**Kick-off: sewer inspection crawler**

Our dealers supply drain survey contractors who already own our cable reels and control units. They need a wheeled, cable-fed crawler with a steerable camera for round sewers of 300 to 600 mm. We expect to build 120 a year.

**Survey work**
- The lens must sit within 10 mm of the pipe's axis in every size. The crew knows the size before launch.
- The camera must see the whole wall and look square into side connections, 90° to either hand. A full circle takes 15 s at most, with no limit on turns in one direction.
- Travel at 25 m/min, pull 100 N of cable drag continuously, and clear 25 mm of debris.
- The operator must be able to steer it on a dry chamber floor.

**Handling**
- No more than 770 mm long and 18 kg, so that it goes down a manhole and round into the pipe.
- Crews carry it by its two ends, 80 N at each. The front must meet an obstacle before the camera does.

**Environment**
- IP68 in 10 m of water, with silt and grit. A leak into the drive or camera housing must show at the surface.

**Existing cable and control unit**
- 110 V DC, isolated from earth, with a 2.5 A fuse. The crawler may draw 185 W at peak through 200 m of cable with 0.75 mm² cores.
- The cable breaks at 4.4 kN. A dead crawler is dragged out by it, so the crawler must take that pull through a snap hook of 10 mm wire.

**Dealers and cost**
- A dealer must be able to change a wheel, a lamp or the camera with hand tools, without opening a sealed housing.
- Parts and assembly should cost no more than £6,000. Processes and suppliers are open.

The designer's answer:

**1. Lens height starts with how the wheels sit**

In a round pipe the tyres ride up the wall. With 120 mm wheels whose tread is domed to a 48 mm radius, the crawler sits about 20 mm higher in a 300 mm pipe than on a flat floor, and 8 mm higher in a 600 mm one. Measured from a flat floor, a centred lens therefore stands at 130 mm (150 − 20) and 292 mm (300 − 8).

**2. A parallel lift, set by hand**

A single arm would tilt the camera by the whole swing, nearly 90°. Two parallel links keep it level. Links of 148 mm swing from 8° below level to 80.6° above and give 148 × (sin 80.6° + sin 8°) = 167 mm of travel. Links of 140 mm would give 158 mm, short of the 162 mm that centres the lens in both pipes, and I keep the 10 mm tolerance for setting by hand.

A motor would allow setting from the surface, but it adds a drive, a sealed shaft and wiring. The pipe size is known before launch, so the cost target decides for a hand-set clamp.

- Camera, lamps and mount weigh about 1.9 kg: 19 N × 0.148 m = 2.8 N·m when level.
- A gas spring at about 115 N, on a 23.8 mm lever, returns 2.7 N·m.
- The upper link clamps on a fixed 12 mm shaft. If only 2 kN of an M5 screw's pull reaches the shaft, friction holds 2 × 0.1 × 2,000 N × 6 mm = 2.4 N·m, against an estimated 0.5 N·m left by the spring. If the spring fails, holding the full 2.8 N·m takes 2.3 kN, so one screw could let the camera drop on a hand. Two M5 screws side by side hold 4.8 N·m. While both are loose, the crew must hold the camera up.

**3. Six driven wheels**

With four wheels, an open joint under one axle takes away half the driven wheels. With six it takes a third. The axles stand 168 mm apart.

Each side has nine spur gears of module 1.5 and 28 teeth. Three idlers between neighbouring axles make all wheels turn the same way. If one wheel takes all the torque, the tooth force is 4.2 N·m / 21 mm = 200 N, or about 51 MPa at the root. The gears are case-hardened for wear.

Steering is by speed difference between the sides. With equal wheel loads and a grip of 0.7, scrubbing the end wheels takes 4 × 26 N × 0.7 × 0.168 m = 12.2 N·m. The motors could push with 60 N a side, but the same grip caps this at 55 N: 2 × 55 N × 0.068 m = 7.5 N·m, too little. I set the middle axle 0.5 mm lower, which takes load off the end wheels. Grip that scrubs sideways can't also push, so I count on the middle wheels alone to turn it. With 11 N on each end wheel they carry (157 − 44) / 2 = 56.5 N each and give 2 × 0.7 × 56.5 × 0.068 = 5.4 N·m, against 4 × 11 × 0.7 × 0.168 = 5.2 N·m of scrub. The 11 N is a guess, and above 11.3 N it won't turn: at 14 N, little over half the equal load, it has 4.8 N·m against 6.6. The tyres' give must be measured before release. If it won't turn in tests, that axle must go lower.

**4. Motors lengthwise in the rear bay**

Motors set crosswise would need no bevel gears, but each is 108 mm long and the bay is 65 mm wide. Two 32 mm motors lie side by side and drive the rear axles through 15:30 bevels.

- Torque: 2.1 × 2 = 4.2 N·m per side; I count on 3.6 N·m after losses.
- Pull: 2 × 3.6 / 0.06 = 120 N.
- Speed: 85 rpm, or 32 m/min on the flat.
- Bearings: the whole 157 N weight on one wheel loads the 6902 with 157 × 53 / 15.5 = 537 N, well within its static rating of about 2.2 kN.

**5. One milled aluminium chassis**

The aluminium chassis, covers and box are estimated at about 5 kg. Brass would add about 11 kg and break the mass limit. At 120 a year a casting would need a pattern and still need its bearing seats, gear rooms and seal faces machined, so I mill 6061. One gear cover drawing serves both sides.

The lift folds into a 44 mm channel between the rails. Its lower pins sit in a yoke that unscrews from the belly, so no pin hole enters a gear room.

**6. Water and grit**

Each wheel shaft has two 5 bar pressure seals back to back with grease between, and a cup-shaped acetal shield keeps silt off the outer one. Fixed joints use 1.5 mm cord squeezed 23%. Away from its window, the 6 mm deck over a 59 mm span sees 0.75 × 0.1 × 59² / 6² = 7 MPa at 1 bar.

Chassis and camera are filled with air to 0.5 bar. A pressure sensor in each reports a loss. Below 5 m water enters instead, so each also has a water sensor. In the chassis, two bare pins hang from the controller board to 1 mm over the bay's floor; a leak at a wheel reaches them only once its gear room stands 13 mm deep and spills through the rear axle's bearing. There it first fills the 5 mm sump under the bevel wheel. The motor bulkhead would then hold it back from the pins, so two notches in its lower edge, 6 mm wide and 3 mm high, let it through. In the camera, water 3 mm deep joins two bare tracks on the camera board's lower edge, and a hole low in the motor plate lets it through from the seals. The camera's turning head needs a sensor of its own: its place, a drain to it from both arms and a free way in the slip ring's plugs have to be worked out.

**7. A head that turns without end**

Plain wiring would have to be unwound, so a slip ring carries power and video. Each axis has its own small gearmotor, both of one type:

| Axis | Torque | Needed | Speed |
|---|---|---|---|
| Rotation | 0.08 × 56/14, about 0.3 N·m | about 0.2 N·m for seals (estimate) | 30°/s |
| Pan | 0.08 × 48/14, about 0.24 N·m after losses | O-ring drag, to be measured | 35°/s |

Rotation runs on two 6805 bearings and pan on two 688s. Tolerance rings slip at 0.45 and 0.36 N·m, so a knock spares the small gears. The nose tapers so that the lens can look sideways.

**8. Power and leads**

At 185 W the cable drops 2.03 A × 9.3 Ω = 19 V and leaves 91 V. The converter accepts down to 43 V and is bolted to the chassis for cooling. Three leads with screw plugs run from the deck box to camera and lamps. They hang in bows behind the lift, with over 15 mm to spare at its top stop.

**9. Cable pull and carrying**

The hook goes round a 10 mm pin in a 14 mm wide notch.

- Pin in bending, hook in the middle and held at the notch's edges: 4,400 × 14 / 4 / 98 = 157 MPa.
- Aluminium behind the pin: 4,400 / 260 mm² = 17 MPa in shear.
- Front loop of 8 mm stainless rod: 40 N per leg × 148 mm to its set screw / 50.3 mm³ = 118 MPa. The tail loop sees 76 MPa. Each of the front loop's M5 set screws holds 40 × 153 / 5 = 1.2 kN.

The front loop reaches 143 mm beyond the rails; the camera, with its head turned, reaches 115 mm at most.

**Making**

- Milled 6061: chassis, covers, deck, box, links, mounts, bulkhead, pod.
- Turned 6061: camera body, cap, lamps, wheel cores. The fork is turned, then milled.
- Turned 316: axles and spindle, with ground and hard-chromed seal lands; pins, clamp shaft and trunnions.
- Hobbed: steel drive gears, brass head gears. Turned brass: wheel hubs.
- Turned acetal: shields, sleeves and spacers. Bent 304 rod: both loops.
- Tyres moulded onto their cores, with corundum grit in the tread; gear guard printed in PA12; three FR4 circuit boards etched and assembled.
- Bought: motors, bevel gears, bearings, seals, gas spring, slip ring, camera module, LEDs, converter, connectors.

**Assembly**

1. Fit tow pin and loops to the chassis.
2. Build each gear train on its cover and fit it, then slide on the bevel wheels from the bay.
3. Lower in the bulkhead with both motors, set the mesh, and fit the gear guard.
4. Fit converter and board. Wire deck and box on the bench, plug in and close.
5. Fit yoke, links, bracket and mount.
6. Build the camera, then fit it with the lamps and plug in the leads.
7. Fit shields and wheels, fill with air and test under water.

**Check against the brief**

- Lens on axis: met looking ahead; 150 mm in a 300 mm pipe, and up to 305 mm in a 600. Missed when turned sideways: the lens then stands about 20 mm off the axis. Does the buyer accept that? A lens nearer the pan axis takes a new pod and fork.
- View: angles met, 110° each way and endless. A circle takes 12 s at the motor's rated speed, to be tested against the seals' drag.
- Speed: met; 28 m/min in a 300 mm pipe, where the tyres touch at 52 mm radius.
- Pull: the drives give 120 N; wet grip to be tested. 100 N on 157 N takes 0.64, close to the dry floor's 0.7, so plain rubber would miss it in the wet. The tread therefore carries grit, which makes steering harder. I still expect a miss until a wet test shows 0.64; if it doesn't, the tread's compound or pattern must change.
- Steering on a dry floor: not shown, as the end wheels' load is a guess; the middle axle's height has to be set from the tyres' measured give, then tested on the gritted tread.
- Debris: met, about 30 mm.
- Length: met at 688 mm as drawn; the longer bay may add 82 mm at most. Mass: about 16 kg estimated, to be weighed with the brakes in.
- IP68 at 10 m and leak warning: to be tested; below 5 m the warning is missed for the camera's turning head until its water sensor is in. The lamps have no leak sensor.
- Cable pull and carrying loads: met. The pin's 157 MPa and the loops' 118 MPa at most stay below the 190 MPa or so at which soft stainless steel yields, and the aluminium's 17 MPa below about 140 MPa in shear.
- Front contact before the camera: met by 28 mm for an obstacle on the floor; missed for one that hangs from the crown, which the camera can meet first. The lamp bridge needs a V-shaped bow that reaches past the head. It will show in the picture, but its legs must slant, so that no strip of wall stays hidden as the crawler travels. Its shape has to be worked out once the lens is settled, as a new pod and fork would change what it must clear.
- Power: 185 W isn't shown, even without brakes. The motors' limit takes 2 × 2.9 A × 24 V = 139 W, lamps and camera 2.2 A × 12 V = 26 W. Losses and electronics may take the other 20 W; if they measure more, the motors' current limit must come down. What the brakes draw must come out of the motors' share too.
- Dealer service: met. A wheel is held by one M6 screw; camera and lamps unplug and unclamp, but a lamp comes out only after its bridge is slid off the camera.
- Cost: not costed, so £6,000 is open until parts and assembly are priced, before release. The hand-set lift, common head motor, shared gear cover and absence of casting tools serve it.

Trade-offs, the first three still open:
- When folded, the upper link passes the lamp bridge by only 0.4 mm. The tolerances have to be summed, and the bridge trimmed if they use that up.
- The seals leave rotation about 0.1 N·m, if their drag is as estimated; more drag would need a stronger gearmotor.
- The motor bridges may reach about 106 °C, against a junction limit of 150 °C, to be tested.
- The motor screws' counterbores nick the pinion bearings' seats.

I don't accept that there is no brake: unpowered, the crawler could roll into a manhole onto someone, so each drive motor needs a spring-applied one, in a longer bay, as this one has only 10 mm before its motors, and the water pins hang there. The brake's torque and length, and the bay to suit, have to be worked out.

**Still able to roll away**

The model that follows has no brakes, no bow before the head, no water sensor in the head and no lens nearer the pan axis. All hold up its release, the lens until the buyer accepts it or it is moved.

design.py (build123d, millimetres) builds the pieces and their assembly, and ends with product, the parts list, where each made piece names the folder of its shop programs. Its other words: bodies: what moves as one, the first standing still; joins: how the copies of a body hold; joints: a tree, each at 0 in the pose drawn; stops: copies that meet at the end of a range; loops: pins that close a linkage; couples: gears, screws, belts and cables; rolls: how it runs on the floor; cables: drawn only; order: each copy with the way it comes from, and how far; show: about six seconds of the product at work; along: threaded on before the wire is fixed; yearly: how many are made in a year; spec: the ratings, loads, sizes and flows of such a product; drives: what moves each axis; tools: tool points with their payload. Part 1 of 4:

FILE: design.py
"""Six-wheel sewer inspection crawler with a folding camera lift. The nose points to -x, the left side is -y."""
import math
from dataclasses import dataclass
from functools import cache

from build123d import *


SIDES = (-1, 1)  # left, right
UP, DOWN, FORE, AFT = (0, 0, 1), (0, 0, -1), (-1, 0, 0), (1, 0, 0)
LEAD_IN, PRESS, BLEND = 0.5, 0.02, 6.5  # chamfer on seats and shaft ends; interference of a bearing in its seat; radius of inside corners
EDGE_BREAK = 0.3  # milled on the open edges of chassis, gear covers, deck and connector box
CORD, CORD_GROOVE, CORD_DEPTH = 1.5, 1.9, 1.15  # O-rings and sealing cords, squeezed 23 %
PITCH = {1.6: 0.35, 2: 0.4, 3: 0.5, 4: 0.7, 5: 0.8, 6: 1, 10: 1, 12: 1.5, 16: 1.5}  # ISO metric; fine from M10
CLEARANCE = {1.6: 1.8, 2: 2.4, 3: 3.4, 4: 4.5, 5: 5.5, 6: 6.6}
COUNTERBORE = {2: 4.4, 3: 6}  # for ISO 4762 heads; the M3 one is narrow, as it stands beside a motor's seat
SINK = 2.24  # head of an ISO 10642 screw over its thread

# Wheels
WHEEL_R, WHEEL_WIDTH, WHEEL_Y = 60, 47, 60  # WHEEL_Y: the inner face
AXLE_DROP = 0.5  # the middle axle lies lower, by less than the tyres give: all six stay down, but the end wheels scrub with little over half the force in a turn
AXLE_Z = WHEEL_R + AXLE_DROP
GROOVES, GROOVE_START, GROOVE_DEPTH, GROOVE_OUTER, GROOVE_INNER = 20, 11, 4, 5.5, 1.6
TYRE_EDGE, TYRE_BAND, TYRE_DOME, TYRE_TOP, TYRE_TOP_R = 7, 10, 48, 45.5, 25
HUB_FACE, HUB_FLANGE, HUB_SHANK, HUB_START, HUB_DISH = 46, 4, 22, 16, 20
CORE_R, CORE_DISH, WHEEL_WASHER = 39, 28, 3
HUB_PRESS, HUB_KNURL = 0.07, (24, 36)  # the shank's interference in the core, and its knurled length
HUB_SEAT = WHEEL_WIDTH - HUB_FLANGE

# Wheel drive
MODULE, TEETH, IDLERS, BACKLASH = 1.5, 28, 3, 0.12
GEAR_PITCH = MODULE * TEETH
AXLE_PITCH = (IDLERS + 1) * GEAR_PITCH
GEAR_XS = [k * GEAR_PITCH for k in range(-IDLERS - 1, IDLERS + 2)]
AXLE_XS = [-AXLE_PITCH, 0, AXLE_PITCH]
IDLER_XS = [x for x in GEAR_XS if x not in AXLE_XS]
GEAR_RISE = {x: AXLE_DROP * (abs(x) / AXLE_PITCH - 1) for x in GEAR_XS}  # from the height of the end axles
GEAR_TIP = MODULE * (TEETH + 2) / 2
GEAR_WIDTH, GEAR_BOSS, GEAR_STEP = 8, 15.5, 0.5
AXLE_D, AXLE_FLATS, AXLE_COLLAR, AXLE_END, REAR_AXLE_START, END_FLOAT = 12, 10, 18, 102, 21, 0.15
AXLE_LAND, HEAD_LAND, CHROME = 14.92, 29.92, 0.03  # the seals' lands as ground; hard chrome of 65 HRC brings them to 14.98 and 29.98, which the wheel bearing still passes
LAND_RUN_IN, AXLE_CONE, AXLE_NOSE, AXLE_NOSE_LENGTH = 0.2, 20, 8.4, 3  # the land ends in a cone of so many degrees, which leads the lips on and seats the hub; the nose finds the hub
KEY, KEY_LENGTH, BEVEL_KEY_LENGTH, KEY_IN_SHAFT, KEY_IN_HUB = 4, 8, 6, 2.5, 1.8  # DIN 6885
BEARING_6901, BEARING_6805, BEARING_688 = (12, 24, 6, 15.8), (25, 37, 7, 28.8), (8, 16, 5, 10.6)  # bore, outside, width, inner ring
BEARING_6902, BEARING_6801 = (15, 28, 7, 19.2), (12, 21, 5, 14.9)
# Each immersed shaft has two pressure seals back to back, with grease between: the outer lip faces the water, the inner one the air fill.
AXLE_SEAL, HEAD_SEAL = (15, 25, 6), (30, 42, 6)  # DIN 3760
SEAL_WEB, WEB_BORE, WEB_Z = 2, 20, BEARING_6902[2] + 1 + AXLE_SEAL[2]  # the gear cover's web backs both seals, and its bore holds the grease
SEAL_BOSS, BOSS_TOP, SHIELD_GAP, SHIELD_WALL = 30, WEB_Z + SEAL_WEB + AXLE_SEAL[2], 0.5, 2  # the boss reaches into the wheel, and the grit shield's skirt turns round it
PIN_D, IDLER_PIN_LENGTH, IDLER_PIN_SEAT, IDLER_PIN_EDGE, IDLER_BUSH = 8, 16, 7.3, 0.4, 12  # the pins bottom in the gear cover
DOWEL_X, DOWEL_LENGTH, DOWEL_PLAY, DOWEL_SLOT, DOWEL_DEPTH = IDLER_XS[-1], 20, 0.03, 9, 4.5  # the outermost two are longer, and locate the cover in a hole and a slot
BEVEL_MODULE, BEVEL_PINION, BEVEL_WHEEL, BEVEL_FACE, BEVEL_FRONT_Y, BEVEL_BACK_Y = 1.25, 15, 30, 6, 24, 28.5
MOTOR_D, MOTOR_Y, MOTOR_X, MOTOR_PCD, MOTOR_BOSS = 32, 16.2, 135, 26, 19
GEARHEAD_LENGTH, CAN_LENGTH, ENCODER_LENGTH, ENCODER_D = 34, 62, 12, 28
MOTOR_SHAFT, MOTOR_FLAT, MOTOR_FLAT_START, MOTOR_SHAFT_LENGTH, PINION_SCREW_X = 8, 7, 3, 20, 140.5
BULKHEAD_T, BULKHEAD_FOOT, BULKHEAD_FOOT_T, BULKHEAD_FOOT_Y, MOTOR_SCREW_SEAT = 13, 31, 3.5, 11.5, 4.5
BULKHEAD_SCREWS = [(152, 0), *[(161, s * 7) for s in SIDES]]
BULKHEAD_DRAIN_Y, BULKHEAD_DRAIN = 26, (6, 3)  # notches in its lower edge, wide and high, beside the motors: a wheel's leak comes out behind it, and the water pins hang ahead
GEAR_GUARD_T, GEAR_GUARD_ROOF, GEAR_GUARD_PLAY, GEAR_GUARD_SCREW_X, POST_ROOM = 4, 2, 0.4, 143, 8

# Chassis
NOSE_X, TAIL_X, BELLY_Z, RAIL_Z, RAIL_CORNER = -210, 236, 31, 87, 6
CHANNEL_Y, SIDE_Y, CHANNEL_END, CHANNEL_CORNER = 22, 46, -5, 8.5
RAMP_FOOT, RAMP_TOP, RAMP_FILLET, CHEEK_Z, DECK_Z = -62, -43, 12, 116, 98
GALLERY_Y, GALLERY_R, GALLERY_WAIST, SEAL_LAND = 37, GEAR_TIP + 0.4, 7, 0.9
BAY_Y, BAY_NARROW, BAY_CORNER, BAY_FLOOR, SUMP_Z, LEDGE_Z = 32.5, 29.5, 8.5, 43, 38, 79
BAY_FRONT, BAY_STEP, BAY_REAR, LOFT_FRONT, LOFT_REAR = 17, 158, 191, 7, 228
ROD_D, LOOP_Z, LOOP_GRIP, LOOP_SCREW = 8, 70, 14, 9  # a set screw clamps each end of the two loops
LOOP_HOLE = 8.7  # takes up the scatter of a bent loop's width
GUARD_REACH, GUARD_Y, TAIL_REACH, TAIL_Y = 139, 39, 95, 36  # to the middle of the rod
TOW_X, TOW_Z, TOW_PIN, TOW_PIN_LENGTH, TOW_NOTCH, TOW_GAP = 226, 43, 10, 40, 7, 18  # the bridle's snap hook, of wire up to 10, goes round this pin
COVER_T, COVER_THIN, COVER_LEDGE, COVER_HUMP = 13, 7, 14, 23.5
COVER_SCREWS = [((a + b) / 2, (GEAR_RISE[a] + GEAR_RISE[b]) / 2 + z) for a, b in zip(GEAR_XS, GEAR_XS[1:]) for z in (20.4, -20.4)] + [(-200, -2), (200, -2)]  # along the rail, above the axles
PRY_X, PRY_D, PRY_DEPTH = 192, 14, 2  # notches in the cover's lower edge, to lever it off
DECK_T, DECK_EDGE, DECK_POCKET, DECK_SCREW_Y = 10, 5, 4, 39.5
DECK_TOP = DECK_Z + DECK_T
DECK_SCREW_XS, BOX_SCREW_XS = (30, 124, 160, 196, 229), (66, 92)
BOX_FRONT, BOX_REAR, BOX_Y, BOX_EAVES, BOX_TOP, BOX_RIDGE = 48, 102, 45, 141, 156, 15
BOX_WALL, BOX_ROOM_Y, BOX_CEILING, BOX_SCREW_Z = 6, 31.5, 143, 135
SOCKET_YS, SOCKET_Z, TETHER_Y = (-23, 0, 23), 127, -20
PANEL_T, PANEL_SCREWS = 5, [(s * y, z) for y, z in ((40, 115), (40, 136), (14, 149)) for s in SIDES]  # the box's front, which carries the three lead sockets
PANEL_BACK, PANEL_WINDOW = BOX_FRONT + PANEL_T, 17
BOND_Y, BOND_BOX_Z, BOND_TAIL_Z, BOND_D = 15, 149, 58, 3.5  # the thin lead over the deck, which bonds the chassis to the box
EARTH_X, EARTH_Y, LUG_RING, LUG_T, LUG_NECK, LUG_BARREL, LUG_LENGTH = 72, 12, 8, 0.8, 6.5, 5, 10  # the earth screw in the box's ceiling; the anodising is masked under each lug
LOCK_WASHER = (4.3, 8, 0.5)  # DIN 6798 A, under each earth screw's head, pressed flat
PLATE_FRONT, PLATE_REAR, PLATE_T, PLATE_TOP, PLATE_SCREW_Z, PLATE_SCREW_XS = 42, 112, 8, 115, 93, (48, 106)
SLING_X, SLING_Y = 4, 37  # over the centre of mass; the sling's studs also hold the deck's front
VALVE_Z = 87
BOARD_T, BOARD_POST = 1.6, 5
BOARD_SCREWS = [(x, s * MOTOR_Y) for x in (12.5, MOTOR_X + 3.5) for s in SIDES]
WATER_PIN, WATER_PIN_GAP, WATER_PINS = (1.5, 42), 1, [(22, s * 4) for s in SIDES]  # two bare pins hang from the controller board to just over the bay's floor, and report water
CONTROLLER_FRONT, CONTROLLER_REAR, CONTROLLER_Y = 8.2, 143, 31
CONVERTER_X, CONVERTER, CONVERTER_SCREWS = 207.5, (36.8, 57.9, 12.7), [(a * 13.1, b * 23.6) for a in SIDES for b in SIDES]  # DOSA quarter brick
FEED_SOCKET, FEED_PLUG, FEED_PLUG_IN, FEED_SOCKET_Y = (14, 10, 8), (14, 8, 6), 8, 8

# Lift
LINK, LIFT_ANGLE = 148, 58
LOWER_PIVOT, PIVOT_STEP = (-52, 66), (16, 38)  # x, z; from the lower pivot to the upper
STRUT_STEP, STRUT_Y, STOP_R, PIVOT_SPACER = (-7, -23), -12, 7, 15  # the strut's foot lies nearly under the pivot, so its moment falls off as the weight's does
LIFT_LOW, HEEL_HALF, HEEL_LENGTH, HEEL_RUN_OUT = -8, 6, 26, 50  # folded, a heel of the lower link rests on the sleeve at the strut's foot
YOKE_FRONT, YOKE_REAR, YOKE_Y, YOKE_TOP, YOKE_FLANGE_Y, YOKE_T, YOKE_PLAY = -85, -40, 27.8, 76, 37, 4, 0.1
YOKE_SCREWS = [(x, s * 32) for x in (YOKE_FRONT + 9, YOKE_REAR - 9) for s in SIDES]
LINK_WAY = (-math.cos(math.radians(LIFT_ANGLE)), math.sin(math.radians(LIFT_ANGLE)))
UPPER_PIVOT = tuple(a + b for a, b in zip(LOWER_PIVOT, PIVOT_STEP))
STRUT_FOOT = tuple(a + b for a, b in zip(LOWER_PIVOT, STRUT_STEP))
LOWER_TOP = tuple(a + LINK * b for a, b in zip(LOWER_PIVOT, LINK_WAY))
UPPER_TOP = tuple(a + LINK * b for a, b in zip(UPPER_PIVOT, LINK_WAY))
LINK_T, LOWER_R, LOWER_HUB, UPPER_R, UPPER_EYE, BARREL_R = 9, 8, 10, 6, 7.5, 14
CLAMP_D, CLAMP_TAB, CLAMP_TAB_HALF, CLAMP_SCREW, CLAMP_SCREW_Y, SLIT, SHAFT_SCREW_Y = 12, 26, 9, 19.5, -9, 1.5, 34  # the clamp that sets the height
BRACKET_Y, BRACKET_EYE, BRACKET_FRONT, BRACKET_TOP, BRACKET_SCREWS = 8, 9, -12.5, 47, (29, 42.5)
BUSH_D, BUSH_LENGTH, BUSH_FLANGE, BUSH_T, LIFT_PIN_LENGTH = 10, 10, 15, 1, 55
STRUT_TUBE, STRUT_BODY, STRUT_ROD, STRUT_EYE, STRUT_EYE_T, STRUT_NECK, STRUT_ROD_LENGTH = 15, 90, 6, 14, 6, 16, 85
STRUT_LENGTH, STRUT_OPEN, STRUT_STROKE = math.dist(STRUT_FOOT, LOWER_TOP), 182, 60
PIN_HEAD, PIN_HEAD_T, CLIP_8, CLIP_25 = 11, 2.5, (7.6, 0.8, 1.5, 3.2, 1.2), (23.9, 1.2, 3, 4.4, 2)  # DIN 471: groove, thickness, back, lug, plier hole
CLIP_12 = (11.5, 1, 2.1, 3.3, 1.7)
HEEL_ANGLE = math.degrees(math.asin((STOP_R + HEEL_HALF) / math.hypot(*STRUT_STEP)) - math.atan2(-STRUT_STEP[1], -STRUT_STEP[0])) - LIFT_LOW
LIFT_HIGH = math.degrees(math.atan2(PIVOT_STEP[1], -PIVOT_STEP[0]) - math.asin((BARREL_R + LOWER_R) / math.hypot(*PIVOT_STEP)))

# Camera: its pieces have Z along the camera, 0 at the fork's rear face, and Y up
CAMERA_AHEAD, CAMERA_ABOVE = 29, 85  # from the lower link's top pin
CAMERA_X, CAMERA_Z = LOWER_TOP[0] - CAMERA_AHEAD, LOWER_TOP[1] + CAMERA_ABOVE
HEAD_R, HEAD_LENGTH, NOSE_R, NOSE_CONE, NOSE_HALF, NOSE_TAPER = 34, 88, 28, 10, 10, (20, 22)
SLOT_HALF, SLOT_END, ARM_TOP, ARM_COVER_END, ARM_HALF = 17, -35, 25, -6, 26
PAN_Z, PAN_RANGE = -64, 110
FINE_MODULE, PINION_TEETH, PAN_TEETH, ROLL_TEETH, FINE_BACKLASH = 0.5, 14, 48, 56, 0.05
ROLL_SLIP, PAN_SLIP = (20, 21.5, 4), (8, 9, 3)  # tolerance rings: bore, outside, width
ROLL_SLIP_TORQUE, PAN_SLIP_TORQUE = 0.45, 0.36  # N m: 1.4 times a gear motor's rating and half its stall torque, so a jam, hand or knock slips the ring
PAN_IDLER_Z = PAN_Z + FINE_MODULE * PAN_TEETH
PAN_MOTOR_Z = PAN_IDLER_Z + FINE_MODULE * (PAN_TEETH + PINION_TEETH) / 2
PAN_MOTOR_Y, PAN_MOTOR_WELL, PAN_ROOM, PAN_ROOM_DEPTH, FINE_WIDTH = 18.7, 17, 12.9, 4, 3.5
ARM_SCREWS, ARM_SCREW_SEAT = [(s * 18.5, z) for z in (PAN_Z, -39, -14) for s in SIDES], 1.5
SMALL_MOTOR, SMALL_SHAFT, SMALL_FLAT, SMALL_SCREWS, SMALL_BOSS = (12, 10, 32), (3, 10), 2.5, 9, 4  # N20 gearmotor
TRUNNION_BORE, TRUNNION_HEAD, TRUNNION_SEAL, TRUNNION_SPIGOT = 4, 10, 10.4, 6.5
HEAD_BOARD_Z, HEAD_BOARD, HEAD_BOARD_SCREWS = -43, (18, 23), [(-5, s * 8.3) for s in SIDES]  # under the lower arm's cover
POD_HALF, POD_WIDE, POD_FRONT, POD_REAR, POD_TAPER, POD_EDGE, BEZEL_T, BEZEL_HALF = 16.5, 23, -20, 25, 9, 2, 4, 20.5
POD_ROOM, POD_ROOM_CORNER, POD_ROOM_END, BEZEL_SPIGOT = 25, 5.5, 16, 6
FLUTE_ZS, FLUTE_D, FLUTE_DEPTH = range(-8, 5, 4), 3, 0.8  # in the pod's sides
POD_SCREW_Y, POD_SCREW_Z, POD_SCREW_SEAT = 9, 10, 19  # two screws blank the blind holes for a measuring laser in each side
# The lens and each LED have a window of their own, with black metal between, and a black O-ring shuts the lens off from behind.
WINDOW_D, WINDOW_T, APERTURE, WINDOW_LEDGE, LENS_BARREL, LIGHT_SEAL, MODULE_D = 12, 2, 8.6, 1, 11, 8, 16
LEDS, LED_CIRCLE, LED_D, LED_WINDOW, LED_ROOM, LED_ROOM_DEPTH, LED_BOARD_T = 8, 9.5, 3, 5, 22.6, 4, 0.8
BEZEL_SCREWS, MODULE_SCREWS = [(a * 17.5, b * 9) for a in SIDES for b in SIDES], [(9.3, 9.3), (-9.3, -9.3)]
LED_WAY, LED_WAY_D = (7, -7), 3  # the LED ring's wires pass the module's flange here
FLANGE_R, FLANGE_Z, SPIGOT_R, SPIGOT_Z, FLANGE_SCREW_R = 24, -5, 12, -8, 20
BODY_R, BODY_BORE, BODY_END, CAP_T, CAP_SPIGOT, CAP_ROOM, CAP_BOSS, CAP_END = 33, 30, 86, 3, 14, 21, 11, 100
BODY_MOUTH, MOUTH_Z, CAP_FLOOR = 30.7, 78.3, 85  # the mouth is wider than the cap's O-ring, which so passes the screw holes untouched
REGISTER_R, CAMERA_VALVE_X = 29, 17.5  # the bore that centres the motor plate; the camera's own fill valve
FRONT_BEARING_Z, REAR_BEARING_Z, BODY_WALL_Z, ROLL_GEAR_Z, ROLL_WIDTH = 15, 26, 33, 36, 4
HEAD_SEAL_Z, SEAL_SPACER, SPINDLE_SHOULDER, SPINDLE_CONE = 1, (34, HEAD_SEAL[1] - 0.1, 1.5), 27.5, 30  # the spacer's bore holds the grease; a cone of so many degrees leads the lips on
POST_R, POST_ANGLES, POST_LENGTH, CAP_SCREW_Z = 24.5, (90, 210, 330), 10, 81
CAP_SCREW_DROP = 0.3  # the heads' rims lie inside the body's round, so that mount and lamp bridge slide over them
MOTOR_PLATE_Z, MOTOR_PLATE_T = BODY_WALL_Z + POST_LENGTH, 2.5
PLATE_BACK = MOTOR_PLATE_Z + MOTOR_PLATE_T
ROLL_MOTOR_Y = -FINE_MODULE * (ROLL_TEETH + PINION_TEETH) / 2
RING_D, RING_FLANGE, RING_LENGTH, RING_STUB, RING_REACH, RING_SCREWS = 12.4, 22, 20, 6, 26, 17.5  # capsule slip ring
SLEEVE_D, SLEEVE_BORE, PLUG_SLOT = 6, 4.5, (14, 4)  # a soft sleeve keeps the slip ring's stub from turning; its plug passes a slot in the motor plate
HOME_R, HOME_MAGNET, HOME_SENSOR, HOME_GAP = 8.2, (2, 2), (4, 7), 1  # a magnet in the spindle's end meets a Hall switch when the head is upright
CAMERA_BOARD_R = 28.5
MOUNT_Z, MOUNT_T, MOUNT_R, FOOT_HALF, FOOT_DEPTH, MOUNT_SLIT_X, MOUNT_KEY = 6, 12, 38, 18, 61, -11, 1.5
MOUNT_CLAMP_Y = sum(BRACKET_SCREWS) / 2 - CAMERA_ABOVE

# Lamps: Z from the bezel's face
LAMP_X, LAMP_Y, LAMP_Z = 46, 32, MOUNT_Z + MOUNT_T + 0.5  # in the camera's frame
LAMP_R, LAMP_BEZEL, LAMP_THREAD, GLASS_D, GLASS_T, LAMP_LIP, LAMP_MOUTH = 22, 17.5, 40, 38, 3, 3, 31
LAMP_SHOULDER, LAMP_TAIL_R, LAMP_END, LAMP_EYE, LED_DEPTH = 40, 13, 74, 18, 16
REFLECTOR_PLAY, CUSHION, CUSHION_ROOM, BOND_LINE = 0.7, (22, 3), 2.4, 0.1  # a silicone ring presses the reflector on the glass, so the glass always seats on the body
LAMP_RIM = LAMP_LIP + GLASS_T
BRIDGE_TOP = 42
GLAND_LENGTH, GLAND_THREAD, LONG_GLAND_THREAD = 16, 6, 15


# ---------------------------------------------------------------- holes, outlines and teeth

@dataclass(frozen=True)
class Bore:
    """A hole from `at` along `way`. kind: drill, flat (flat-bottomed), tap, ream or seat (bored, flat-bottomed)."""
    kind: str
    at: tuple
    way: tuple
    d: float
    depth: float
    through: bool = False
    sink: float = 0  # diameter of a 90 degree countersink at its mouth

    @property
    def pilot(self):
        """Diameter and depth of the drilled hole."""
        if self.kind == "tap":
            return round(self.d - PITCH[self.d], 2), self.depth + 1.6 * PITCH[self.d]
        if self.kind == "ream":
            return round(self.d - 0.2, 1), self.depth + 0.6
        return self.d, self.depth


def sunk(at, way, thread, length, drop=0):
    """Clearance hole for a countersunk screw, whose head lies so far under the surface."""
    return Bore("drill", at, way, CLEARANCE[thread], length, True, SINK * thread + 2 * drop)


def counterbored(at, way, thread, length, d, depth):
    """Clearance hole for a cap screw whose head is let in."""
    return [Bore("flat", at, way, d, depth), Bore("drill", at, way, CLEARANCE[thread], length, True)]


def outline(points):
    """A closed sketch through (a, b) points; (a, b, radius) reaches its point by an arc."""
    with BuildSketch() as sketch:
        with BuildLine():
            for start, end in zip(points, [*points[1:], points[0]]):
                if len(end) == 3:
                    RadiusArc(start[:2], end[:2], end[2])
                else:
                    Line(start[:2], end)
        make_face()
    return sketch.sketch


def turned(profile):
    """A profile of (radius, z) points, revolved about Z."""
    with BuildPart() as part:
        revolve(Plane.XZ * outline(profile), Axis.Z)
    return part.part


def bores(holes):
    """The solids that the holes take away."""
    solids = []
    for h in holes:
        r, (pilot, deep) = h.d / 2, h.pilot
        profile = [(0, 0), (h.sink / 2, 0), (r, h.sink / 2 - r)] if h.sink else [(0, 0), (r, 0)]
        profile.append((r, h.depth))
        if h.through or h.kind in ("flat", "seat"):
            profile.append((0, h.depth))
        else:
            profile += [(pilot / 2, h.depth), (pilot / 2, deep)] if deep > h.depth else []
            profile.append((0, deep + pilot / 2 / math.tan(math.radians(59))))
        solids.append(Plane(h.at, z_dir=h.way) * turned(profile))
    return solids


def sleeve(bore, outside, start, end, edge=LEAD_IN):
    """Profile of a sleeve (or, without a bore, a pin) with its outer edges chamfered."""
    r = outside / 2
    return [(bore / 2, start), (r - edge, start), (r, start + edge), (r, end - edge), (r - edge, end), (bore / 2, end)]


def polar(radius, degrees):
    return radius * math.cos(math.radians(degrees)), radius * math.sin(math.radians(degrees))


def rectangle(x0, x1, y0, y1):
    return outline([(x0, y0), (x1, y0), (x1, y1), (x0, y1)])


def rounded(x0, x1, half, corner):
    """A rectangle from x0 to x1 with round corners."""
    with BuildSketch() as sketch:
        with Locations(((x0 + x1) / 2, 0)):
            RectangleRounded(x1 - x0, 2 * half, corner)
    return sketch.sketch


def cord_groove(opening, land=SEAL_LAND):
    """The groove of a sealing cord round an opening."""
    with BuildSketch() as groove:
        offset(opening, land + CORD_GROOVE)
    with BuildSketch() as inside:
        offset(opening, land)
    return groove.sketch - inside.sketch


def sealing_cord(opening, land=SEAL_LAND):
    """The cord in that groove, which is cut down from z = 0."""
    path = Pos(0, 0, CORD / 2 - CORD_DEPTH) * opening.face().outer_wire().offset_2d(land + CORD_GROOVE / 2)
    with BuildPart() as cord:
        with BuildSketch(Plane(path @ 0, z_dir=path % 0)):
            Circle(CORD / 2)
        sweep(path=path)
    return cord.part


def toothed(flank, teeth):
    """A ring of teeth from one flank's (radius, half angle) points, root first. A tooth stands on +X."""
    with BuildSketch() as sketch:
        with BuildLine():
            for k in range(teeth):
                middle, step = k * 360 / teeth, 360 / teeth
                rising, falling = ([polar(r, middle + s * a) for r, a in flank] for s in SIDES)
                Spline(*rising)
                ThreePointArc(rising[-1], polar(flank[-1][0], middle), falling[-1])
                Spline(*falling)
                ThreePointArc(falling[0], polar(flank[0][0], middle + step / 2), polar(flank[0][0], middle + step - flank[0][1]))
        make_face()
    return sketch.sketch


def spur_teeth(module, teeth, backlash):
    """Involute teeth of 20 degrees."""
    pitch = module * teeth / 2
    base = pitch * math.cos(math.radians(20))

    def involute(r):
        angle = math.acos(min(base / r, 1))
        return math.tan(angle) - angle

    half = (math.pi * module - 2 * backlash) / (4 * pitch) + involute(pitch)
    return toothed([(r, math.degrees(half - involute(r))) for r in (pitch + f * module for f in (-1.25, -0.8, -0.35, 0.1, 0.55, 1))], teeth)


def bevel_teeth(teeth, mate):
    """The toothed cone of a straight bevel gear, with its apex at the origin and its body toward -Z."""
    cone, reach = math.atan2(teeth, mate), BEVEL_MODULE * math.hypot(teeth, mate) / 2
    base = math.asin(math.sin(cone) * math.cos(math.radians(20)))

    def involute(angle):
        return 0 if angle <= base else math.acos(math.cos(angle) / math.cos(base)) / math.sin(base) - math.acos(math.tan(base) / math.tan(angle))

    half = math.pi / (2 * teeth) - BACKLASH / (BEVEL_MODULE * teeth) + involute(cone)
    angles = [cone + math.atan(f * BEVEL_MODULE / reach) for f in (-1.25, -0.8, -0.35, 0.1, 0.55, 1)]
    with BuildPart() as part:
        sections = [Pos(0, 0, -h) * toothed([(h * math.tan(a), math.degrees(half - involute(a))) for a in angles], teeth) for h in (reach * math.cos(cone) * f for f in (0.5, 1.6))]
        loft(sections, ruled=True)
    return part.part


def bevel_rim(teeth, mate):
    """Corners of a bevel gear's rim as (radius, z): under and over the teeth at the toe, over and under them at the heel."""
    cone, reach = math.atan2(teeth, mate), BEVEL_MODULE * math.hypot(teeth, mate) / 2
    toe = reach - BEVEL_FACE
    spots = [(toe, -1.6 * toe / reach), (toe, 1.3), (reach, 1.3), (reach, -1.6)]
    return [(a * math.sin(cone) + f * BEVEL_MODULE * math.cos(cone), f * BEVEL_MODULE * math.sin(cone) - a * math.cos(cone)) for a, f in spots]


# ---------------------------------------------------------------- chassis

CHASSIS_SIDE = [(NOSE_X + RAIL_CORNER, BELLY_Z), (TAIL_X - RAIL_CORNER, BELLY_Z), (TAIL_X, BELLY_Z + RAIL_CORNER), (TAIL_X, DECK_Z), (CHANNEL_END, DECK_Z), (CHANNEL_END, CHEEK_Z),
                (RAMP_TOP, CHEEK_Z), (RAMP_FOOT, RAIL_Z), (NOSE_X + RAIL_CORNER, RAIL_Z), (NOSE_X, RAIL_Z - RAIL_CORNER), (NOSE_X, BELLY_Z + RAIL_CORNER)]
INNER_BEARING_Y = GALLERY_Y - BEARING_6901[2]
# The guard's screws press its ends on the floors of their holes; those of the tail loop spring its legs against the inner walls.
LOOP_ENDS = ((NOSE_X, GUARD_Y, LOOP_Z + (LOOP_HOLE - ROD_D) / 2, AFT), (TAIL_X, TAIL_Y, LOOP_Z, FORE))
GUARD_SCREWS = [Bore("tap", (NOSE_X + LOOP_SCREW, s * GUARD_Y, RAIL_Z), DOWN, 5, RAIL_Z - LOOP_Z - 3, True) for s in SIDES]
TAIL_SCREWS = [Bore("tap", (TAIL_X - LOOP_SCREW, s * SIDE_Y, LOOP_Z), (0, -s, 0), 5, SIDE_Y - TAIL_Y - 3, True) for s in SIDES]

BOX_BOND, TAIL_BOND, BOX_EARTH = (Bore("tap", at, way, 4, 8.5) for at, way in (((BOX_REAR, BOND_Y, BOND_BOX_Z), FORE), ((TAIL_X, BOND_Y, BOND_TAIL_Z), FORE), ((EARTH_X, EARTH_Y, BOX_CEILING), UP)))  # all blind


def side_holes(s):
    """The holes in one side of the chassis."""
    way = (0, -s, 0)
    return [*[Bore("seat", (x, s * GALLERY_Y, AXLE_Z + GEAR_RISE[x]), way, BEARING_6901[1] - PRESS, BEARING_6901[2], sink=BEARING_6901[1] + 2 * LEAD_IN) for x in AXLE_XS],
            *[Bore("flat", (x, s * INNER_BEARING_Y, AXLE_Z + GEAR_RISE[x]), way, 20, 3 if x == AXLE_PITCH else 1) for x in AXLE_XS],
            Bore("ream", (DOWEL_X, s * GALLERY_Y, AXLE_Z + GEAR_RISE[DOWEL_X]), way, PIN_D + DOWEL_PLAY, DOWEL_DEPTH, True, PIN_D + 2 * LEAD_IN),
            *[Bore("tap", (x, s * SIDE_Y, AXLE_Z + z), way, 4, 10.2) for x, z in COVER_SCREWS],
            *[Bore("tap", (x, s * SIDE_Y, PLATE_SCREW_Z), way, 4, 9.2) for x in PLATE_SCREW_XS]]


CHASSIS_HOLES = [*side_holes(-1), *side_holes(1), *GUARD_SCREWS, *TAIL_SCREWS,
                 Bore("drill", (TOW_X, -SIDE_Y, TOW_Z), (0, 1, 0), TOW_PIN + 0.5, SIDE_Y - TOW_PIN_LENGTH / 2 - 1), Bore("ream", (TOW_X, -SIDE_Y, TOW_Z), (0, 1, 0), TOW_PIN - 0.02, SIDE_Y + TOW_PIN_LENGTH / 2 - 0.9),
                 Bore("drill", (TOW_X, SIDE_Y, TOW_Z), (0, -1, 0), TOW_PIN / 2, SIDE_Y - TOW_PIN_LENGTH / 2, True),  # the tow pin bottoms in its hole, and is driven out from here
                 *[Bore("tap", (x, y, BELLY_Z + YOKE_T), UP, 3, 7) for x, y in YOKE_SCREWS],
                 *[Bore("tap", (x, y, BAY_FLOOR), DOWN, 3, 7.5) for x, y in BULKHEAD_SCREWS],
                 Bore("ream", (UPPER_PIVOT[0], -SIDE_Y, UPPER_PIVOT[1]), (0, 1, 0), CLAMP_D, 2 * SIDE_Y, True, CLAMP_D + 2 * LEAD_IN),
                 *[Bore("tap", (x, s * DECK_SCREW_Y, DECK_Z), DOWN, 4, 9.2) for x in DECK_SCREW_XS + BOX_SCREW_XS for s in SIDES],
                 *[Bore("tap", (x, y, LEDGE_Z), DOWN, 3, 7) for x, y in BOARD_SCREWS[:2]],
                 *[Bore("tap", (CONVERTER_X + x, y, LEDGE_Z), DOWN, 3, 8.2) for x, y in CONVERTER_SCREWS],
                 *[Bore("tap", (UPPER_PIVOT[0], s * SHAFT_SCREW_Y, CHEEK_Z), DOWN, 5, CHEEK_Z - UPPER_PIVOT[1] - 4, True) for s in SIDES],
                 *[Bore("tap", (SLING_X, s * SLING_Y, DECK_Z), DOWN, 6, 10.6) for s in SIDES],
                 *[Bore("drill", (x, s * y, z), w, LOOP_HOLE, LOOP_GRIP + 0.5) for x, y, z, w in LOOP_ENDS for s in SIDES],
                 Bore("tap", (TAIL_X, 0, VALVE_Z), FORE, 10, TAIL_X - LOFT_REAR, True), TAIL_BOND]


@cache
def gallery():
    """The room of one side's nine gears."""
    with BuildSketch() as sketch:
        with Locations(*GEAR_RISE.items()):
            Circle(GALLERY_R)
        fillet([v for v in sketch.vertices() if abs(v.Y) > GEAR_WIDTH], GALLERY_WAIST)
    return sketch.sketch


def loft_opening():
    """The mouth of the bay, over its ledges."""
    return rounded(LOFT_FRONT, LOFT_REAR, BAY_Y, BAY_CORNER)


def side_plane(y, s):
    """Looks at side s from outside, at the height of the axles."""
    return Plane((0, s * y, AXLE_Z), x_dir=(-s, 0, 0), z_dir=(0, s, 0))


def chassis_side():
    with BuildSketch() as side:
        add(outline(CHASSIS_SIDE))
        fillet([v for v in side.vertices() if (v.X, v.Y) == (RAMP_FOOT, RAIL_Z)], RAMP_FILLET)
    return side.sketch


def channel():
    """The open room between the two rails, into which the lift folds."""
    return rounded(NOSE_X - CHANNEL_Y, CHANNEL_END - 2, CHANNEL_Y, CHANNEL_CORNER)


def motor_bay():
    """Narrower at the rear axles."""
    with BuildSketch() as bay:
        add(rounded(BAY_FRONT, BAY_STEP, BAY_Y, BAY_CORNER))
        add(rounded(BAY_FRONT + BAY_CORNER, BAY_REAR, BAY_NARROW, BAY_CORNER))
    return bay.sketch


def bevel_sump(s):
    """Room under a bevel wheel."""
    half = (BAY_NARROW - BULKHEAD_FOOT_Y - 0.5) / 2
    return Pos(0, s * (BAY_NARROW - half)) * rounded(BAY_STEP - 5, BAY_REAR, half, BAY_CORNER)


def dowel_slot(s):
    """Takes the gear cover's front dowel, as seen from side s."""
    with BuildSketch() as slot:
        with Locations((s * DOWEL_X, GEAR_RISE[DOWEL_X])):
            SlotOverall(DOWEL_SLOT, PIN_D + DOWEL_PLAY)
    return slot.sketch


def yoke_plan(half, play=0):
    """The lift yoke's room in the belly, or with play the yoke."""
    return rounded(YOKE_FRONT + play, YOKE_REAR - play, half - play, BLEND)


def tow_notch():
    """Room for the bridle's hook round the tow pin."""
    return rounded(TOW_X - TOW_GAP, TAIL_X + TOW_GAP, TOW_NOTCH, BLEND)


def make_chassis():
    with BuildPart() as chassis:
        extrude(Plane.XZ * chassis_side(), SIDE_Y, both=True)
        extrude(channel(), CHEEK_Z, mode=Mode.SUBTRACT)
        extrude(yoke_plan(YOKE_Y), YOKE_TOP, mode=Mode.SUBTRACT)
        extrude(yoke_plan(YOKE_FLANGE_Y), BELLY_Z + YOKE_T, mode=Mode.SUBTRACT)
        extrude(tow_notch(), TOW_Z + TOW_GAP, mode=Mode.SUBTRACT)
        extrude(Plane.XY.offset(BAY_FLOOR) * motor_bay(), DECK_Z, mode=Mode.SUBTRACT)
        extrude(Plane.XY.offset(LEDGE_Z) * loft_opening(), DECK_Z, mode=Mode.SUBTRACT)
        extrude(Plane.XY.offset(DECK_Z) * cord_groove(loft_opening()), -CORD_DEPTH, mode=Mode.SUBTRACT)
        for s in SIDES:
            extrude(Plane.XY.offset(SUMP_Z) * bevel_sump(s), DECK_Z, mode=Mode.SUBTRACT)
            extrude(side_plane(GALLERY_Y, s) * dowel_slot(s), DOWEL_DEPTH, dir=(0, -s, 0), mode=Mode.SUBTRACT)
            extrude(side_plane(SIDE_Y, s) * gallery(), SIDE_Y - GALLERY_Y, dir=(0, -s, 0), mode=Mode.SUBTRACT)
            extrude(side_plane(SIDE_Y, s) * cord_groove(gallery()), CORD_DEPTH, dir=(0, -s, 0), mode=Mode.SUBTRACT)
        add(bores(CHASSIS_HOLES), mode=Mode.SUBTRACT)
    return chassis.part


def cover_thickness(z):
    return COVER_THIN if z > COVER_LEDGE else COVER_T


INNER_SEAL_SEATS = [Bore("seat", (x, GEAR_RISE[x], BEARING_6902[2]), UP, AXLE_SEAL[1], WEB_Z - BEARING_6902[2], sink=AXLE_SEAL[1] + 0.6) for x in AXLE_XS]
COVER_HOLES = [*[Bore("seat", (x, GEAR_RISE[x], 0), UP, BEARING_6902[1] - PRESS, BEARING_6902[2], sink=BEARING_6902[1] + 2 * LEAD_IN) for x in AXLE_XS],
               *INNER_SEAL_SEATS, *[Bore("flat", (x, GEAR_RISE[x], WEB_Z), UP, WEB_BORE, SEAL_WEB, True) for x in AXLE_XS],
               *[Bore("seat", (x, GEAR_RISE[x], BOSS_TOP), DOWN, AXLE_SEAL[1], AXLE_SEAL[2], sink=AXLE_SEAL[1] + 2 * LEAD_IN) for x in AXLE_XS],
               *[Bore("ream", (x, GEAR_RISE[x], 0), UP, PIN_D - PRESS, IDLER_PIN_SEAT - IDLER_PIN_EDGE + 0.1, sink=PIN_D + 0.6) for x in IDLER_XS],
               *[Bore("flat", (s * PRY_X, BELLY_Z - AXLE_Z, 0), UP, PRY_D, PRY_DEPTH) for s in SIDES],
               *[sunk((x, z, cover_thickness(z)), DOWN, 4, cover_thickness(z)) for x, z in COVER_SCREWS]]


def cover_ledge():
    """The foot of the cover's bevelled ledge, which rises round each axle."""
    with BuildSketch() as sketch:
        with Locations((0, COVER_LEDGE)):
            Rectangle(-2 * NOSE_X + 40, WHEEL_R, align=(Align.CENTER, Align.MAX))
        with Locations(*[(x, GEAR_RISE[x]) for x in AXLE_XS]):
            Circle(COVER_HUMP)
        fillet([v for v in sketch.vertices() if abs(v.Y - COVER_LEDGE) < 0.01 and abs(v.X) < -NOSE_X], 8)
    return sketch.sketch


def cover_face():
    with BuildSketch() as face:
        with Locations((0, BELLY_Z - AXLE_Z)):
            Rectangle(-2 * NOSE_X, RAIL_Z - BELLY_Z, align=(Align.CENTER, Align.MIN))
        chamfer(face.vertices(), RAIL_CORNER)
    return face.sketch


def seal_boss(x):
    """Round the seals of the axle at x."""
    with BuildSketch() as boss:
        with Locations((x, GEAR_RISE[x])):
            Circle(SEAL_BOSS / 2)
    return boss.sketch


def make_gear_cover():
    """One cover serves both sides. Its inner face is z = 0, the end axles lie on y = 0."""
    with BuildPart() as cover:
        extrude(Plane.XY.offset(COVER_THIN) * cover_ledge(), COVER_T - COVER_THIN, taper=45)
        extrude(cover_face(), COVER_T, mode=Mode.INTERSECT)
        extrude(cover_face(), COVER_THIN)
        for x in AXLE_XS:
            extrude(seal_boss(x), BOSS_TOP)
        add(bores(COVER_HOLES), mode=Mode.SUBTRACT)
    return cover.part


def box_opening():
    return rounded(PANEL_BACK + BOX_WALL, BOX_REAR - BOX_WALL, BOX_ROOM_Y, BAY_CORNER)


DECK_HOLES = [*[h for x in DECK_SCREW_XS for s in SIDES for h in counterbored((x, s * DECK_SCREW_Y, DECK_TOP), DOWN, 4, DECK_T, 7.6, 6)],
              *[Bore("drill", (x, s * DECK_SCREW_Y, DECK_TOP), DOWN, CLEARANCE[4], DECK_T, True) for x in BOX_SCREW_XS for s in SIDES],
              *[Bore("drill", (SLING_X, s * SLING_Y, DECK_TOP), DOWN, CLEARANCE[6], DECK_T, True) for s in SIDES]]
DECK_SPIGOT, DECK_RIM, SPIGOT_PLAY = 2, 3, 0.1  # the rim that locates the deck in the bay


def deck_face():
    return rounded(CHANNEL_END + 0.2, TAIL_X, SIDE_Y, RAIL_CORNER)


def deck_rim(inset):
    """The bay's mouth, drawn in by so much."""
    return rounded(LOFT_FRONT + inset, LOFT_REAR - inset, BAY_Y - inset, BAY_CORNER)


def deck_window():
    """The way of the wires into the connector box."""
    return rounded(PANEL_BACK + BOX_WALL + 2, BOX_REAR - BOX_WALL - 2, BOX_ROOM_Y - 5, BAY_CORNER)


def make_deck():
    with BuildPart() as deck:
        extrude(Plane.XY.offset(DECK_Z) * deck_face(), DECK_T)
        fillet(deck.faces().sort_by(Axis.Z)[-1].edges(), DECK_EDGE)
        extrude(Plane.XY.offset(DECK_Z) * deck_rim(SPIGOT_PLAY), -DECK_SPIGOT)
        extrude(Plane.XY.offset(DECK_Z + DECK_POCKET) * deck_rim(DECK_RIM), -DECK_T, mode=Mode.SUBTRACT)
        extrude(Plane.XY.offset(DECK_TOP) * deck_window(), -DECK_T, mode=Mode.SUBTRACT)
        extrude(Plane.XY.offset(DECK_TOP) * cord_groove(box_opening()), -CORD_DEPTH, mode=Mode.SUBTRACT)
        add(bores(DECK_HOLES), mode=Mode.SUBTRACT)
    return deck.part


BOX_SECTION = [(-BOX_Y, DECK_TOP), (BOX_Y, DECK_TOP), (BOX_Y, BOX_EAVES), (BOX_RIDGE, BOX_TOP), (-BOX_RIDGE, BOX_TOP), (-BOX_Y, BOX_EAVES)]
BOX_HOLES = [*[h for x in BOX_SCREW_XS for s in SIDES for h in (Bore("flat", (x, s * DECK_SCREW_Y, BOX_TOP), DOWN, 7.5, BOX_TOP - BOX_SCREW_Z),
                                                                Bore("drill", (x, s * DECK_SCREW_Y, DECK_TOP), UP, CLEARANCE[4], BOX_SCREW_Z - DECK_TOP, True))],
             *[Bore("tap", (PANEL_BACK, y, z), AFT, 3, 6) for y, z in PANEL_SCREWS],
             Bore("tap", (BOX_REAR, TETHER_Y, SOCKET_Z), FORE, 16, BOX_WALL + 3, True), BOX_BOND, BOX_EARTH]


def panel_window():
    """The way of the sockets and their leads through the box's front wall, across and up."""
    with BuildSketch() as window:
        with Locations((0, SOCKET_Z)):
            SlotCenterToCenter(SOCKET_YS[-1] - SOCKET_YS[0], PANEL_WINDOW)
    return window.sketch


def make_connector_box():
    with BuildPart() as box:
        extrude(Plane.YZ.offset(PANEL_BACK) * outline(BOX_SECTION), BOX_REAR - PANEL_BACK, dir=AFT)
        extrude(Plane.XY.offset(DECK_TOP) * box_opening(), BOX_CEILING - DECK_TOP, mode=Mode.SUBTRACT)
        extrude(Plane.YZ.offset(PANEL_BACK) * panel_window(), BOX_WALL + BAY_CORNER, dir=AFT, mode=Mode.SUBTRACT)
        extrude(Plane.YZ.offset(PANEL_BACK) * cord_groove(panel_window()), CORD_DEPTH, dir=AFT, mode=Mode.SUBTRACT)
        add(bores(BOX_HOLES), mode=Mode.SUBTRACT)
    return box.part


PANEL_HOLES = [*[Bore("tap", (BOX_FRONT, y, SOCKET_Z), AFT, 16, PANEL_T, True) for y in SOCKET_YS], *[Bore("drill", (BOX_FRONT, y, z), AFT, CLEARANCE[3], PANEL_T, True) for y, z in PANEL_SCREWS]]


def panel_face():
    """The box's outline, just clear of the deck."""
    return Plane.YZ.offset(BOX_FRONT) * outline([(y, max(z, DECK_TOP + 0.3)) for y, z in BOX_SECTION])


def make_socket_panel():
    with BuildPart() as panel:
        extrude(panel_face(), PANEL_T, dir=AFT)
        add(bores(PANEL_HOLES), mode=Mode.SUBTRACT)
    return panel.part


PLATE_LENGTH, PLATE_HEIGHT, PLATE_BEVEL = PLATE_REAR - PLATE_FRONT, PLATE_TOP - RAIL_Z, PLATE_T - 0.5
PLATE_HOLES = [sunk((x - PLATE_FRONT - PLATE_LENGTH / 2, PLATE_SCREW_Z - RAIL_Z, PLATE_T), DOWN, 4, PLATE_T) for x in PLATE_SCREW_XS]


def plate_face():
    return rectangle(-PLATE_LENGTH / 2, PLATE_LENGTH / 2, 0, PLATE_HEIGHT)


def make_side_plate():
    """Fends the connector box off the pipe's wall. Its lower edge is y = 0."""
    with BuildPart() as plate:
        extrude(plate_face(), PLATE_T)
        chamfer(plate.faces().sort_by(Axis.Z)[-1].edges().sort_by(Axis.Y)[-1], PLATE_BEVEL)
        add(bores(PLATE_HOLES), mode=Mode.SUBTRACT)
    return plate.part


def loop_of_rod(reach, half):
    """A U of rod with its ends at x = 0, pointing along +X."""
    length = LOOP_GRIP + reach - half
    with BuildPart() as loop:
        with BuildLine() as path:
            Line((0, -half), (length, -half))
            ThreePointArc((length, -half), (length + half, 0), (length, half))
            Line((length, half), (0, half))
        with BuildSketch(Plane((0, -half, 0), z_dir=AFT)):
            Circle(ROD_D / 2)
        sweep(path=path.wire())
        chamfer(loop.faces().filter_by(Plane.YZ).edges(), LEAD_IN)
    return loop.part


def make_guard():
    return loop_of_rod(GUARD_REACH, GUARD_Y)


def make_tail_loop():
    return loop_of_rod(TAIL_REACH, TAIL_Y)


# ---------------------------------------------------------------- wheel drive

MOTOR_SCREWS = [polar(MOTOR_PCD / 2, a) for a in (45, 135, 225, 315)]
BULKHEAD_Y, BULKHEAD_BOTTOM = BAY_Y - 0.1, BAY_FLOOR - AXLE_Z
PINION_BEARING_Z = BULKHEAD_T - BEARING_6801[2]
BULKHEAD_HOLES = [*[Bore("seat", (s * MOTOR_Y, 0, BULKHEAD_T), DOWN, BEARING_6801[1] - PRESS, BEARING_6801[2], sink=BEARING_6801[1] + 0.6) for s in SIDES],
                  *[Bore("seat", (s * MOTOR_Y, 0, PINION_BEARING_Z), DOWN, MOTOR_BOSS + 0.02, PINION_BEARING_Z, True) for s in SIDES],
                  *[h for s in SIDES for x, y in MOTOR_SCREWS for h in counterbored((s * MOTOR_Y + x, y, BULKHEAD_T), DOWN, 3, BULKHEAD_T, COUNTERBORE[3], BULKHEAD_T - MOTOR_SCREW_SEAT)],
                  *[Bore("drill", (s * BULKHEAD_Y, 0, PINION_SCREW_X - MOTOR_X), (-s, 0, 0), 3.5, BULKHEAD_Y - MOTOR_Y - MOTOR_BOSS / 2 + 0.5, True) for s in SIDES],  # for the pinions' set screws
                  *[Bore("drill", (y, BULKHEAD_BOTTOM, x - MOTOR_X), (0, 1, 0), CLEARANCE[3], BULKHEAD_FOOT_T, True) for x, y in BULKHEAD_SCREWS],
                  *[Bore("tap", (y, LEDGE_Z - AXLE_Z, x - MOTOR_X), (0, -1, 0), 3, 6.8) for x, y in (*BOARD_SCREWS[2:], (GEAR_GUARD_SCREW_X, 0))]]


def bulkhead_face():
    with BuildSketch() as face:
        add(rectangle(-BULKHEAD_Y, BULKHEAD_Y, BULKHEAD_BOTTOM, LEDGE_Z - AXLE_Z))
        chamfer(face.vertices().group_by(Axis.Y)[0], LEAD_IN)
        with Locations(*[(s * BULKHEAD_DRAIN_Y, BULKHEAD_BOTTOM) for s in SIDES]):
            Rectangle(BULKHEAD_DRAIN[0], 2 * BULKHEAD_DRAIN[1], mode=Mode.SUBTRACT)
    return face.sketch


def bulkhead_foot():
    """It lies between the bevel wheels."""
    return rectangle(-BULKHEAD_FOOT_Y, BULKHEAD_FOOT_Y, BULKHEAD_BOTTOM, BULKHEAD_BOTTOM + BULKHEAD_FOOT_T)


def make_bulkhead():
    """Carries the motors, and a bearing behind each pinion's teeth that spares the gearhead's own.
    Its foot is screwed to the bay's floor from above, so both motors lift out with the gear covers shut. The holes' play sets the mesh."""
    with BuildPart() as bulkhead:
        extrude(bulkhead_face(), BULKHEAD_T)
        extrude(bulkhead_foot(), BULKHEAD_FOOT)
        add(bores(BULKHEAD_HOLES), mode=Mode.SUBTRACT)
    return bulkhead.part


GEAR_GUARD_HOLE = sunk((GEAR_GUARD_SCREW_X, 0, LEDGE_Z + GEAR_GUARD_T), DOWN, 3, GEAR_GUARD_T)


def make_gear_guard():
    """Roofs the bevel gears from under the controller board to the converter, so that no lead can reach them. It lies on the bulkhead and the bay's ledges."""
    half, end = BAY_Y - GEAR_GUARD_PLAY, CONVERTER_X - CONVERTER[0] / 2 - GEAR_GUARD_PLAY
    with BuildPart() as guard:
        with BuildSketch(Plane.XY.offset(LEDGE_Z)):
            add(rounded(MOTOR_X, end, half, 2))
            for x, y in BOARD_SCREWS[2:]:  # the board's standoffs
                SlotCenterPoint((MOTOR_X, y), (x, y), POST_ROOM, mode=Mode.SUBTRACT)
        extrude(amount=GEAR_GUARD_T)
        extrude(Plane.XY.offset(LEDGE_Z) * rectangle(MOTOR_X + BULKHEAD_T, end, -BAY_NARROW, BAY_NARROW), GEAR_GUARD_T - GEAR_GUARD_ROOF, mode=Mode.SUBTRACT)
        add(bores([GEAR_GUARD_HOLE]), mode=Mode.SUBTRACT)
    return guard.part


COLLAR_Y, COLLAR_END, CONE_Y, KEY_Y = GALLERY_Y + GEAR_WIDTH, SIDE_Y - END_FLOAT, WHEEL_Y + HUB_START, GALLERY_Y + GEAR_WIDTH / 2 + 0.2
CONE_SLOPE = math.tan(math.radians(AXLE_CONE))
FLATS_Y = CONE_Y + round((AXLE_LAND - AXLE_D) / 2 / CONE_SLOPE, 1)

LAND_Y, BEVEL_HUB_Y, BEVEL_KEY_Y = SIDE_Y + BEARING_6902[2], INNER_BEARING_Y - END_FLOAT, BEVEL_FRONT_Y + 0.3
AXLE_THREAD = Bore("tap", (0, 0, AXLE_END), DOWN, 6, 16)
BEVEL_GROOVE = (BEVEL_FRONT_Y - CLIP_12[1] - 0.1, BEVEL_FRONT_Y)


def axle_profile(rear):
    """Z is the distance from the crawler's middle. A rear axle is longer inside, with a circlip groove for its bevel wheel."""
    r, collar, seat, land, start = AXLE_D / 2, AXLE_COLLAR / 2, BEARING_6902[0] / 2, AXLE_LAND / 2, REAR_AXLE_START if rear else INNER_BEARING_Y
    groove = [(r, BEVEL_GROOVE[0]), *[(CLIP_12[0] / 2, y) for y in BEVEL_GROOVE], (r, BEVEL_GROOVE[1])] if rear else []
    return [(0, start), (r - LEAD_IN, start), (r, start + LEAD_IN), *groove, (r, COLLAR_Y), (collar, COLLAR_Y), (collar, COLLAR_END), (seat, COLLAR_END), (seat, LAND_Y), (land, LAND_Y + LAND_RUN_IN),
            (land, CONE_Y), (r, FLATS_Y), (r, AXLE_END - AXLE_NOSE_LENGTH), (AXLE_NOSE / 2, AXLE_END), (0, AXLE_END)]


def axle_keyways(rear):
    """The spur gear's, and in a rear axle the bevel wheel's, which is open toward the end."""
    keyways = []
    for start, end in [(KEY_Y - KEY_LENGTH / 2, KEY_Y + KEY_LENGTH / 2), *[(REAR_AXLE_START - KEY / 2, BEVEL_KEY_Y + BEVEL_KEY_LENGTH + KEY / 2)] * rear]:
        with BuildSketch(Plane.YZ.offset(AXLE_D / 2 - KEY_IN_SHAFT)) as keyway:
            with Locations((0, (start + end) / 2)):
                SlotOverall(end - start, KEY, rotation=90)
        keyways.append(keyway.sketch)
    return keyways


def stub_axle(rear):
    with BuildPart() as axle:
        add(turned(axle_profile(rear)))
        for keyway in axle_keyways(rear):
            extrude(keyway, AXLE_D, mode=Mode.SUBTRACT)
        with Locations(*[(0, s * (AXLE_FLATS / 2 + 1), FLATS_Y) for s in SIDES]):
            Box(AXLE_D, 2, AXLE_END, align=(Align.CENTER, Align.CENTER, Align.MIN), mode=Mode.SUBTRACT)
        add(bores([AXLE_THREAD]), mode=Mode.SUBTRACT)
    return axle.part


def make_axle():
    return stub_axle(rear=False)


def make_rear_axle():
    return stub_axle(rear=True)


def gear_blank(bore, tip, width, boss=0, step=0, edge=0.3):
    """Profile of a gear from z = 0, with a boss under it that bears on a bearing's inner ring."""
    under = [(boss / 2, 0), (boss / 2, step), (tip, step)] if step else [(tip, 0)]
    return [(bore / 2, edge), (bore / 2 + edge, 0), *under, (tip, width), (bore / 2 + edge, width), (bore / 2, width - edge)]


def spur_gear(blank, module, teeth, backlash):
    with BuildPart() as gear:
        extrude(spur_teeth(module, teeth, backlash), max(z for _, z in blank))
        tip = max(r for r, _ in blank)
        add(turned([(r + (r == tip), z) for r, z in blank]), mode=Mode.INTERSECT)
    return gear.part


AXLE_GEAR_BLANK = gear_blank(AXLE_D + 0.02, GEAR_TIP, GEAR_WIDTH, GEAR_BOSS, GEAR_STEP)
IDLER_BLANK = gear_blank(IDLER_BUSH - 0.02, GEAR_TIP, GEAR_WIDTH)


def make_axle_gear():
    with BuildPart() as gear:
        add(spur_gear(AXLE_GEAR_BLANK, MODULE, TEETH, BACKLASH))
        Box(AXLE_D / 2 + KEY_IN_HUB, KEY, GEAR_WIDTH, align=(Align.MIN, Align.CENTER, Align.MIN), mode=Mode.SUBTRACT)
    return gear.part


def make_idler():
    return spur_gear(IDLER_BLANK, MODULE, TEETH, BACKLASH)


def make_bevel_wheel():
    """Its apex is the origin. The hub lies behind the teeth, and passes their thrust to the axle's inner bearing."""
    rim = bevel_rim(BEVEL_WHEEL, BEVEL_PINION)
    front, back, hub_end = (MOTOR_Y - y for y in (BEVEL_FRONT_Y, BEVEL_BACK_Y, BEVEL_HUB_Y))
    with BuildPart() as wheel:
        add(bevel_teeth(BEVEL_WHEEL, BEVEL_PINION))
        add(turned([(0, rim[0][1]), *rim, (rim[3][0] - 1, back), (0, back)]), mode=Mode.INTERSECT)
        add(turned([(0, front), (9, front), (9, hub_end + 1), (GEAR_BOSS / 2, hub_end), (0, hub_end)]))
        Cylinder(AXLE_D / 2 + 0.01, -2 * hub_end, mode=Mode.SUBTRACT)
        Box(AXLE_D / 2 + KEY_IN_HUB, KEY, -hub_end, align=(Align.MIN, Align.CENTER, Align.MAX), mode=Mode.SUBTRACT)
    return wheel.part


PINION_SCREW_Z, PINION_HUB, PINION_FLAT = PINION_SCREW_X - AXLE_PITCH, BEARING_6801[0] / 2, MOTOR_FLAT - MOTOR_SHAFT / 2


def make_bevel_pinion():
    """Its D bore takes the torque, and the bearing on its hub the teeth's side load and thrust."""
    rim, back = bevel_rim(BEVEL_PINION, BEVEL_WHEEL), MOTOR_X + MOTOR_FLAT_START + 0.2 - AXLE_PITCH
    shoulder, face = BEARING_6801[3] / 2 - 0.2, MOTOR_X + BULKHEAD_T - AXLE_PITCH
    with BuildPart() as pinion:
        add(Rot(0, 0, 90) * bevel_teeth(BEVEL_PINION, BEVEL_WHEEL))
        add(turned([(0, rim[0][1]), *rim, (0, rim[3][1])]), mode=Mode.INTERSECT)
        add(turned([(0, rim[3][1]), (shoulder, rim[3][1]), (shoulder, face), (PINION_HUB, face), (PINION_HUB, back), (0, back)]))
        with BuildSketch():
            Circle(MOTOR_SHAFT / 2 + 0.01)
            with Locations((0, PINION_FLAT + 0.02)):
                Rectangle(MOTOR_SHAFT, MOTOR_SHAFT, align=(Align.CENTER, Align.MIN), mode=Mode.SUBTRACT)
        extrude(amount=back, mode=Mode.SUBTRACT)
        add(bores([Bore("drill", (0, 0, PINION_SCREW_Z), (0, 1, 0), 3, 10, True)]), mode=Mode.SUBTRACT)
    return pinion.part


MOTOR_LENGTH = GEARHEAD_LENGTH + CAN_LENGTH + ENCODER_LENGTH


def make_drive_motor():
    r, can = MOTOR_D / 2, -GEARHEAD_LENGTH - CAN_LENGTH
    with BuildPart() as motor:
        add(turned([(MOTOR_SHAFT / 2 + 0.05, 2.5), (MOTOR_BOSS / 2, 2.5), (MOTOR_BOSS / 2, 0), (r, 0), (r, -GEARHEAD_LENGTH), (r - 0.5, -GEARHEAD_LENGTH), (r - 0.5, can),
                    (ENCODER_D / 2, can), (ENCODER_D / 2, -MOTOR_LENGTH), (0, -MOTOR_LENGTH), (0, -10), (MOTOR_SHAFT / 2 + 0.05, -10)]))
        add(bores([Bore("flat", (x, y, 0), DOWN, 3, 6) for x, y in MOTOR_SCREWS]), mode=Mode.SUBTRACT)
    return motor.part
